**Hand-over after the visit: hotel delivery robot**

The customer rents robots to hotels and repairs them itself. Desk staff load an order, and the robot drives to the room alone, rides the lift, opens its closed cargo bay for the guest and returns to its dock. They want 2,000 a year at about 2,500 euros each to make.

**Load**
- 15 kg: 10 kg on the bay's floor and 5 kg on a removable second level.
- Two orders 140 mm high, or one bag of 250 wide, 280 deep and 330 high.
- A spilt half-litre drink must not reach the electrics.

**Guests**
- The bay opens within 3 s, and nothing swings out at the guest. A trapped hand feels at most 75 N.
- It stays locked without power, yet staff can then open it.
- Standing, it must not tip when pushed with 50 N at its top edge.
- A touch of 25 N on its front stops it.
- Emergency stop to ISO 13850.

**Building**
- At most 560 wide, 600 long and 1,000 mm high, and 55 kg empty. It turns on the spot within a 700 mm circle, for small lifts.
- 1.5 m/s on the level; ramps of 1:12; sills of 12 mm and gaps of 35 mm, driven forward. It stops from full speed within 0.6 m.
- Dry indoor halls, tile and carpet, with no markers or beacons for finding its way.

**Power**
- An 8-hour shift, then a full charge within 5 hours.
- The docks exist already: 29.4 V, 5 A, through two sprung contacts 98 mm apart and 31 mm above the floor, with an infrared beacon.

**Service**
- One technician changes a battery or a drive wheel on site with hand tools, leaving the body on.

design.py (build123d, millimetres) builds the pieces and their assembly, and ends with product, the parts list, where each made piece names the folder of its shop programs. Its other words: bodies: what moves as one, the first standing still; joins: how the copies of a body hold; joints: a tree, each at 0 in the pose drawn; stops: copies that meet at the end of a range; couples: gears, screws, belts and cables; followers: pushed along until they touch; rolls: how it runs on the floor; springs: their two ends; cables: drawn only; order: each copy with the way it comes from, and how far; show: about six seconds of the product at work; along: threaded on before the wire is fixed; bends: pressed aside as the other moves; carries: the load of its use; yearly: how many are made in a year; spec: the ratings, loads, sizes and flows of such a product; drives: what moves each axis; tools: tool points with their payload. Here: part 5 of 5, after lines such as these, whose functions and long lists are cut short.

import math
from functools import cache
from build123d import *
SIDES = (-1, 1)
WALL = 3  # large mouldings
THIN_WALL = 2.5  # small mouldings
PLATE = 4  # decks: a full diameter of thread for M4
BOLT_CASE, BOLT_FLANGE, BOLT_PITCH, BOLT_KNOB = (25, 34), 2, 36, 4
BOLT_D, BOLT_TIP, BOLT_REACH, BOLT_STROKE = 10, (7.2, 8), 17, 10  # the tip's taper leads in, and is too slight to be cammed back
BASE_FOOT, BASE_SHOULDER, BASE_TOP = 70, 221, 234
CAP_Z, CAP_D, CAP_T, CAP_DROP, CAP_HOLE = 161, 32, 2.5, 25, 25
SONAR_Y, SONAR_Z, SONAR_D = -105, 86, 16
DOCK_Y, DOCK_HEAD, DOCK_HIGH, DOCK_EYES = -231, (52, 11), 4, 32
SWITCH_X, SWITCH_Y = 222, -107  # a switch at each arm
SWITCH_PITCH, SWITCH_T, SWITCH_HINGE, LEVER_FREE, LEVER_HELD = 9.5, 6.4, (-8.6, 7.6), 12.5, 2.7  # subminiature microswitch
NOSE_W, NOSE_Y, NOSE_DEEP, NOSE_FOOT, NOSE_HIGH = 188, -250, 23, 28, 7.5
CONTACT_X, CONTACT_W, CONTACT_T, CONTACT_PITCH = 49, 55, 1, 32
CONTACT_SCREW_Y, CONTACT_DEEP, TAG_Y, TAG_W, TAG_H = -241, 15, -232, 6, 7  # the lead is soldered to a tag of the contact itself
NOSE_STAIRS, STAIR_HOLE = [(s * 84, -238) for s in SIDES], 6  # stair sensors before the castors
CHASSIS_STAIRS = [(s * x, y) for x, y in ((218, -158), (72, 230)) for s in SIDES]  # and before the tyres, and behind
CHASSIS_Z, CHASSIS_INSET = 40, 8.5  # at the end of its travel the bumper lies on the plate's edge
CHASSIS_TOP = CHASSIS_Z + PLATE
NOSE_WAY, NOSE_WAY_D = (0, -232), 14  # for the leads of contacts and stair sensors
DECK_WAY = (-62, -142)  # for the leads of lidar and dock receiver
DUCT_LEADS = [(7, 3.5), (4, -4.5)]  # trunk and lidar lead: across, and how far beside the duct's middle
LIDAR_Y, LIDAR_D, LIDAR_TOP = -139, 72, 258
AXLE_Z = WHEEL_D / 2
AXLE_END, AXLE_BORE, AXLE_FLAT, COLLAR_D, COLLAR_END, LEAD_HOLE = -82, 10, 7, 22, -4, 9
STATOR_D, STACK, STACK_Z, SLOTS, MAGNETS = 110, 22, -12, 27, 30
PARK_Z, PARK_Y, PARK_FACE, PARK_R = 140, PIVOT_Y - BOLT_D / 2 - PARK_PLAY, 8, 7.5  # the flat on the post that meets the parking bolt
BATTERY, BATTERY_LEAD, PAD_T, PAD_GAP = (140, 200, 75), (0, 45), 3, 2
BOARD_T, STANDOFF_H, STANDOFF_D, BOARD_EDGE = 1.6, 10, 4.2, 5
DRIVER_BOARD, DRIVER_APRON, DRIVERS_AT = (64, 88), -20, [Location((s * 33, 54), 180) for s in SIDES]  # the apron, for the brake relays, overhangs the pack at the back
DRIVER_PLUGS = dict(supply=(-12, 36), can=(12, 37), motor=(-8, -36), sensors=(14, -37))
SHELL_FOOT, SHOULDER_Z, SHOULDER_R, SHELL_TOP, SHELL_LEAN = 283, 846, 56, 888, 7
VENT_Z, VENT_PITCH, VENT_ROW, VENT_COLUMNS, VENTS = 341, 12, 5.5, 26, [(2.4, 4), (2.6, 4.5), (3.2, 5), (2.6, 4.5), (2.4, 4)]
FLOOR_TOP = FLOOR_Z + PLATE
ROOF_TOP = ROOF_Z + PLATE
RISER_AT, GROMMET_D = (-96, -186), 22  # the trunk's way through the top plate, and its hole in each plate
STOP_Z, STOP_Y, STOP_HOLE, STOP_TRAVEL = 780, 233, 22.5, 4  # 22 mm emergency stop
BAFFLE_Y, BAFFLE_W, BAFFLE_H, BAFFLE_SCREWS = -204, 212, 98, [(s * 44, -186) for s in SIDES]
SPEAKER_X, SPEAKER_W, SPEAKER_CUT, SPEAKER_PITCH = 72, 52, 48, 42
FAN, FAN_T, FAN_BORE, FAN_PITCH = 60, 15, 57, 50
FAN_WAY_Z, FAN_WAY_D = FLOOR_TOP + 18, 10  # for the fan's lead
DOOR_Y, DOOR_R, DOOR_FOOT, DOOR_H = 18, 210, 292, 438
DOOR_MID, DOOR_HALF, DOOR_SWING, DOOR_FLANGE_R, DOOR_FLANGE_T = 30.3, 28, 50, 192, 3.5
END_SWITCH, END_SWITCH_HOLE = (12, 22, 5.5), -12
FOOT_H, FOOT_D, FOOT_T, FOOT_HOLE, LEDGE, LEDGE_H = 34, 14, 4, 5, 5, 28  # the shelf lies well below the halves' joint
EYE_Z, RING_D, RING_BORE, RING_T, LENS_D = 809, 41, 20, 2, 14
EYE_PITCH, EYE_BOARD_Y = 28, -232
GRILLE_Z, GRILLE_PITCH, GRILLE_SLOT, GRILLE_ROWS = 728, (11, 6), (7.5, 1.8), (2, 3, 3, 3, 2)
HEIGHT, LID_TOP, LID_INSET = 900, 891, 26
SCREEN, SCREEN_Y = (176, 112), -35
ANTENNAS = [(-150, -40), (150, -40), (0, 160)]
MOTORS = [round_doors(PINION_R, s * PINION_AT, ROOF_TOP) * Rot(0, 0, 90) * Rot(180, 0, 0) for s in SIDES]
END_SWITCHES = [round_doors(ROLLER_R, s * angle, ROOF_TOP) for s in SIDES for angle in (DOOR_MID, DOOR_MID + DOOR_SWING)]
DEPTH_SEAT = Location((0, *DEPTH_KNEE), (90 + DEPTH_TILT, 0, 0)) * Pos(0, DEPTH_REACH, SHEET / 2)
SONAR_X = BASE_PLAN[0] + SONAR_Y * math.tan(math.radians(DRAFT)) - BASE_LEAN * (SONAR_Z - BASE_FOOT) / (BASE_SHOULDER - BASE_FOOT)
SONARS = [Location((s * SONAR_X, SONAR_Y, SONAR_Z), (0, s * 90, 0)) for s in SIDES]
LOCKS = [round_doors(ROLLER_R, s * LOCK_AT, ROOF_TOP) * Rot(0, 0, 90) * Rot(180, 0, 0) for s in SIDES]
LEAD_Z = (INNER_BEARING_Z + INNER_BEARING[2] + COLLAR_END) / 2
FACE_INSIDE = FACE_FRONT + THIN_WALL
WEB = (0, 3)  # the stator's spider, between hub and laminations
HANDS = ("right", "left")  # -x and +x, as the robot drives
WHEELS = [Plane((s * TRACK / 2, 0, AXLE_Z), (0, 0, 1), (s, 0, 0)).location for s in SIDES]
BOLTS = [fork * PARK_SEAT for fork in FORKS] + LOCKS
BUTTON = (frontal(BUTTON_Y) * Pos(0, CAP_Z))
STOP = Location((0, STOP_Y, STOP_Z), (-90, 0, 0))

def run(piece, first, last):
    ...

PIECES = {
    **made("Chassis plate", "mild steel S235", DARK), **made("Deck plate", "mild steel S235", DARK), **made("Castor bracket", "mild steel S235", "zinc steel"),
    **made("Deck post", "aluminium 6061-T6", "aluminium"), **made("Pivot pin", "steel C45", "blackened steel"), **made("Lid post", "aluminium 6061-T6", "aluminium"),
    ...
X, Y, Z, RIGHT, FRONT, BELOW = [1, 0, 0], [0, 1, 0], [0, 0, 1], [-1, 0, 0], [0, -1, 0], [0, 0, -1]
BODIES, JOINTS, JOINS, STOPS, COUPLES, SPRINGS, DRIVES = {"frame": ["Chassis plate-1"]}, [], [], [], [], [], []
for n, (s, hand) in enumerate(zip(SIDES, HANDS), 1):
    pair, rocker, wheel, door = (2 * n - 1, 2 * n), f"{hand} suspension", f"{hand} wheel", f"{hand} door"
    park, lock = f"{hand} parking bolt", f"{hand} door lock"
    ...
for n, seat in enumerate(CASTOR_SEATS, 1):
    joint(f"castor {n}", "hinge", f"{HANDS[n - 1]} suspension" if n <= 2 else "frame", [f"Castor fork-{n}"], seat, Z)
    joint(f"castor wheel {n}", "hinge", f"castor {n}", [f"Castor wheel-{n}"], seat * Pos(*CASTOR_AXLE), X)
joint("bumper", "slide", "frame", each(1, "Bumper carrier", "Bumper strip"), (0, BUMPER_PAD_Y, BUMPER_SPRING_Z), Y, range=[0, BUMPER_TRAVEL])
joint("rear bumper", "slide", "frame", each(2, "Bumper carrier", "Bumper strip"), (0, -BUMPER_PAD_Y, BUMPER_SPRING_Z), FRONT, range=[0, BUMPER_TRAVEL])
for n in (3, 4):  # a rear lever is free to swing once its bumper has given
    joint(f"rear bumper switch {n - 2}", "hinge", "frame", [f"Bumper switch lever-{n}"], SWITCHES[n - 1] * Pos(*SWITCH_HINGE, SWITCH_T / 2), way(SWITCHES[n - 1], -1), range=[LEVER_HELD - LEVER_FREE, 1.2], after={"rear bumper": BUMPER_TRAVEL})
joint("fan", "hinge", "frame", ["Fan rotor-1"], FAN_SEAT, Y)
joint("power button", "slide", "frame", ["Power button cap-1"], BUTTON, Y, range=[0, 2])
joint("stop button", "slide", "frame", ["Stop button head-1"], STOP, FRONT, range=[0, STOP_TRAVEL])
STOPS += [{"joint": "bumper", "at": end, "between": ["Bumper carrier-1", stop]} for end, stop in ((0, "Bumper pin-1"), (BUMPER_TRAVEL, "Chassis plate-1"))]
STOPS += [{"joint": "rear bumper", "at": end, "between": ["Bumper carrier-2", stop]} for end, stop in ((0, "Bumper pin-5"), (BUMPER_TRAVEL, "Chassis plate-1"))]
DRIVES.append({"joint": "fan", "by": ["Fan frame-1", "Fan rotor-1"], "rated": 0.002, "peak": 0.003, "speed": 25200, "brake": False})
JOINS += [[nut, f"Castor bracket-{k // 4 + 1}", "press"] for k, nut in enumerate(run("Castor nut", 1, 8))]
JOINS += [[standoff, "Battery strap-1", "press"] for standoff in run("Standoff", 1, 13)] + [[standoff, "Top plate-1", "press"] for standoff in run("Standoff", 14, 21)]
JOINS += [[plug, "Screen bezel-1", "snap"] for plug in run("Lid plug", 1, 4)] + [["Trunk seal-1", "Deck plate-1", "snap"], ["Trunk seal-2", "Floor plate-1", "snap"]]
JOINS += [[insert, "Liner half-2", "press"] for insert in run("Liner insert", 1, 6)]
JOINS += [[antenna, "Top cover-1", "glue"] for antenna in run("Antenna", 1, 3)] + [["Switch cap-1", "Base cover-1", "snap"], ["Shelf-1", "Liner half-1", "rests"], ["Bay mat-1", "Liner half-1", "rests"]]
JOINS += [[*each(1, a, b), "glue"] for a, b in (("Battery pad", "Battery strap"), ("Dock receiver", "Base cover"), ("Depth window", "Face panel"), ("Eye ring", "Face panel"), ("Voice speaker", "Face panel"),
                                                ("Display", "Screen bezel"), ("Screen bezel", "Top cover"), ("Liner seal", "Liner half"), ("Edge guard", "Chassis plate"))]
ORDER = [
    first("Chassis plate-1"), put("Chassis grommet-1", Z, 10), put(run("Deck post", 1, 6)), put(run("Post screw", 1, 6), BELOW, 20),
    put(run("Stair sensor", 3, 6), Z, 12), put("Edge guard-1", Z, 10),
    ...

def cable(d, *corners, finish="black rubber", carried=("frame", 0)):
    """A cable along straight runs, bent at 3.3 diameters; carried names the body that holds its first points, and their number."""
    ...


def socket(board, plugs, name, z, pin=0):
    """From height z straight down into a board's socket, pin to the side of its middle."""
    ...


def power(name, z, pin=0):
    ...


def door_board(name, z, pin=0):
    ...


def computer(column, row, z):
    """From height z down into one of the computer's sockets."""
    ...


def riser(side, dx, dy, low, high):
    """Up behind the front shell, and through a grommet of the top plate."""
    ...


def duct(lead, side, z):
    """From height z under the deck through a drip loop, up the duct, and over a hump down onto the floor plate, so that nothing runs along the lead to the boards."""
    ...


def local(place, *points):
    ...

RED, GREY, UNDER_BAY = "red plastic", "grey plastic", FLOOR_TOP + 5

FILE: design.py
CABLES = [
    cable(8, (BATTERY_LEAD[0], BATTERY[1] / 2, CHASSIS_Z + BATTERY_LEAD[1]), (BATTERY_LEAD[0], 128, CHASSIS_Z + BATTERY_LEAD[1]), (BATTERY_LEAD[0], 128, 180), *power("battery", 180), finish=RED),
    cable(3, *local(BUTTON, (0, 0, -30), (0, 0, -50)), *power("button", CAP_Z)),
    cable(2, *[(BATTERY_LEAD[0] - 6, y, z) for y, z in ((BATTERY[1] / 2, CHASSIS_Z + BATTERY_LEAD[1]), (122, CHASSIS_Z + BATTERY_LEAD[1]), (122, 172))], *power("thermistor", 172), finish=GREY),
    cable(2.5, (-20, DOCK_Y + 7, BASE_TOP - 8), (-20, -205, BASE_TOP - 8), (DECK_WAY[0], DECK_WAY[1] - 4, 214), (DECK_WAY[0], DECK_WAY[1] - 4, 176), *power("dock", 176), finish=GREY),
    cable(3, (-LIDAR_D / 2, LIDAR_Y, 209), (DECK_WAY[0] + 4, LIDAR_Y, 209), (DECK_WAY[0] + 4, LIDAR_Y, 180), *power("lidar", 180), finish=RED),
    cable(DUCT_LEADS[0][0], *power("trunk", 183)[::-1], *duct(0, 1, 183), *riser(1, 4, 0, UNDER_BAY, 800), *door_board("trunk", 800)),
    cable(DUCT_LEADS[1][0], (-LIDAR_D / 2, LIDAR_Y, 218), (DECK_WAY[0] - 3, LIDAR_Y, 218), (DECK_WAY[0] - 3, LIDAR_Y, 172), *duct(1, -1, 172), *riser(-1, -4, 0, UNDER_BAY, 800), *computer(0, -1, 800), finish=GREY),
    cable(4, *door_board("computer", 795)[::-1], *computer(3, -1, 795)),
    cable(2, (0, BAFFLE_Y - 8, VENT_Z - FAN / 2), (0, BAFFLE_Y - 8, FAN_WAY_Z), (0, RISER_AT[1] - 5, FAN_WAY_Z), *riser(1, -2, -5, FAN_WAY_Z, 812), *door_board("fan", 812), finish=RED),
    cable(2, (0, FACE_INSIDE + 5.5, GRILLE_Z), (0, -222, GRILLE_Z), (0, -222, 782), (0, -170, 782), *door_board("voice", 782), finish=RED),
    cable(3.5, (0, EYE_BOARD_Y + BOARD_T, EYE_Z), (0, -170, EYE_Z), *computer(2, -1, EYE_Z)),
    cable(3.5, *local(DEPTH_SEAT, (-38, 0, 0), (-38, 0, -16)), (-50, -160, 840), *computer(1, -1, 825)),
    cable(5, (0, SCREEN_Y + 40, HEIGHT - THIN_WALL - 5.5), (0, SCREEN_Y + 40, 835), *computer(3, 1, 835)),
    cable(4, *local(STOP, (5, 0, -47), (5, 0, -70)), (40, 90, STOP_Z + 35), *door_board("stop", STOP_Z + 35), finish="yellow plastic"),
    *[cable(1.4, (x, y, SHELL_TOP - 1), (x, y, 850 - 5 * k), *computer(k, 1, 850 - 5 * k)) for k, (x, y) in enumerate(ANTENNAS)],
    *[cable(2, *local(place, (0, 0, END_SWITCH[2]), (0, 0, 38 + 3 * k)), (place.position.X / 2, 110, ROOF_TOP + 38 + 3 * k), *door_board("ends", ROOF_TOP + 38 + 3 * k, 4 * k - 6), finish=GREY) for k, place in enumerate(END_SWITCHES)],
]
for n, (s, hand) in enumerate(zip(SIDES, HANDS)):
    driver, rocker = DRIVERS_AT[n], f"{hand} suspension"
    CABLES += [
        cable(5, *power(f"{hand}_drive", 166)[::-1], (s * 22 - 36, -16, 166), (s * 22 - 36, 30, 166), *socket(driver, DRIVER_PLUGS, "supply", 166), finish=RED),
        cable(2.5, *local(BOLTS[n], (-BOLT_CASE[0] / 2, 0, -28), (-30, 0, -28)), *power(f"{hand}_park", PARK_Z + 30), finish=RED),
        cable(2.5, *local(LOCKS[n], (-BOLT_CASE[0] / 2, 0, -28), (-30, 0, -28), (-60, 0, -50)), *door_board(f"{hand}_lock", ROOF_TOP + 50), finish=RED),
        cable(3, *power("can", 172, 3 * s)[::-1], *socket(driver, DRIVER_PLUGS, "can", 172), finish=GREY),
        cable(2.5, (s * (CONTACT_X - TAG_W / 2), TAG_Y, NOSE_FOOT + 4), (s * 2, NOSE_WAY[1] - 2, NOSE_FOOT + 4), (s * 2, NOSE_WAY[1] - 2, 84), (s * 2 - 8, -150, 84), (s * 2 - 40, -135, 158),
              *power("charge", 158, 2.5 * s), finish=RED if s > 0 else "black rubber"),
        cable(2, (NOSE_STAIRS[n][0] - s * 5, TAG_Y - 3, NOSE_FOOT + 4), (s * 40, TAG_Y - 4, NOSE_FOOT + 3), (s * 24, TAG_Y - 1, NOSE_FOOT + 8), (s * 2, NOSE_WAY[1] + 2, NOSE_FOOT + 4), (s * 2, NOSE_WAY[1] + 2, 78),
              (s * 2 + 8, -140, 78), (s * 2 - 20, -132, 150), *power(f"stair_{n}", 150), finish=GREY),
        cable(2, (*CHASSIS_STAIRS[n], CHASSIS_TOP + 4), (*CHASSIS_STAIRS[n], 145), (s * 180, -208, 145), (s * 90, -208, 145), (s * 70, -150, 145), *power(f"stair_{n + 2}", 145), finish=GREY),
        cable(2, (*CHASSIS_STAIRS[n + 2], CHASSIS_TOP + 4), (*CHASSIS_STAIRS[n + 2], 162), (s * 76, -100, 162), *power(f"stair_{n + 4}", 162), finish=GREY),
        *[cable(1.2, *[(s * (SWITCH_X + tag), SWITCH_Y - 8, z) for z in (CHASSIS_TOP + PLATE + SWITCH_T / 2 + 1.6, 66 + 2 * k)], (s * 220, -150, 150 + 2 * k), (s * 180, -204, 150 + 2 * k), (s * 92, -204, 150 + 2 * k),
                (s * 72, -146, 150 + 2 * k), *power(f"{hand}_bumper", 150 + 2 * k, 2 * k - 1), finish=GREY) for k, tag in enumerate((-8, 0.8))],
        *[cable(1.2, *[(s * (SWITCH_X + tag), 8 - SWITCH_Y, z) for z in (CHASSIS_TOP + PLATE + SWITCH_T / 2 + 1.6, 66 + 2 * k)], (s * (219 + 3 * k), 150, 157 + 2 * k), (s * 186, 210, 157 + 2 * k), (s * 92, 210, 157 + 2 * k),
                (s * 70, 150, 157 + 2 * k), *power(f"{hand}_rear_bumper", 157 + 2 * k, 2 * k - 1), finish=GREY) for k, tag in enumerate((-8, 0.8))],
        cable(3, *local(SONARS[n], (0, 0, -18), (0, 0, -29)), (s * (SONAR_X - 29), SONAR_Y, 130), (s * 216, -150, 158), (s * 180, -200, 158), (s * 94, -200, 158), (s * 74, -142, 166), *power(f"{hand}_sonar", 166), finish=GREY),
        cable(3, (s * SPEAKER_X, BAFFLE_Y + 25, VENT_Z + 20), (s * SPEAKER_X, BAFFLE_Y + 25, VENT_Z + 60), *riser(s, -4 * s, 3, VENT_Z + 130, 784 + 4 * s), *door_board(f"{hand}_speaker", 784 + 4 * s), finish=RED),
        cable(3.5, *local(MOTORS[n], (-74.5, 0, -12.5), (-86, 0, -12.5), (-102, 0, -32)), *door_board(f"{hand}_motor", ROOF_TOP + 32)),  # six cores: motor and encoder
    ]
    # Three phases, then the sensors' lead: out through the cross hole and the axle's bore, and in a free loop to the driver.
    for (high, aside), (name, pin), d, finish in zip([(-1.1, -1.3), (-1.1, 1.3), (1.4, -1.3), (1.4, 1.3)], [("motor", -5), ("motor", 0), ("motor", 5), ("sensors", 0)], (2.1, 2.1, 2.1, 2.6), ("yellow plastic", "green plastic", "blue plastic", GREY)):
        start = [(-24, aside, WEB[1]), (-24, aside, LEAD_Z + high)] if name == "sensors" else [(21 - STATOR_D / 2, aside, LEAD_Z + high)]
        x, y, top = s * (86 - high), 42 - s * aside, 152 + high
        CABLES.append(cable(d, *local(WHEELS[n], *start, (high, aside, LEAD_Z + high), (high, aside, AXLE_END - 17 - high)), (x, y, AXLE_Z + high + 6), (x, y + 22, 122), (x, y, top), *socket(driver, DRIVER_PLUGS, name, top, pin),
                            finish=finish, carried=(rocker, 2 * len(start) + 2)))


def both(name, value, seconds):
    return {"move": {f"{hand} {name}": value for hand in HANDS}, "seconds": seconds}


product = {
    "name": "Hotel delivery robot",
    "yearly": 2000,
    "pieces": PIECES, "bodies": BODIES, "joins": JOINS, "joints": JOINTS, "stops": STOPS, "couples": COUPLES, "springs": SPRINGS, "drives": DRIVES, "cables": CABLES, "order": ORDER,
    "bends": [[spring, "Chassis plate-1"] for spring in run("Rocker spring", 1, 2)],
    "followers": [{"joint": f"{hand} bumper switch", "between": [f"Bumper switch lever-{n}", "Bumper carrier-1"], "toward": -1} for n, hand in enumerate(HANDS, 1)],
    "rolls": {"along": FRONT, "wheels": [[f"{hand} wheel", f"Tyre-{n}"] for n, hand in enumerate(HANDS, 1)] + [[f"castor wheel {n}", f"Castor wheel-{n}"] for n in range(1, 5)]},
    "tools": [{"on": "Liner half-1", "at": [0, DOOR_Y, FLOOR_TOP + FOOT_H + WALL], "payload_kg": 15}],
    "carries": [{"on": ["Bay mat-1"], "newtons": 100}, {"on": ["Shelf-1"], "newtons": 50}],
    "show": [both("parking bolt", BOLT_STROKE, 0.2), {"move": {"roll": 700}, "seconds": 2}, both("parking bolt", 0, 0.2), both("door lock", BOLT_STROKE, 0.2), both("door", DOOR_SWING, 2), {"light": True, "seconds": 0.6},
             both("door", 0, 2), both("door lock", 0, 0.2), both("parking bolt", BOLT_STROKE, 0.2), {"move": {"roll": 0}, "seconds": 2}, both("parking bolt", 0, 0.2)],
    "spec": {"size": [504, 534, HEIGHT], "grams": 45000, "volts": 25.2, "watts": 40, "run_hours": 8},
}
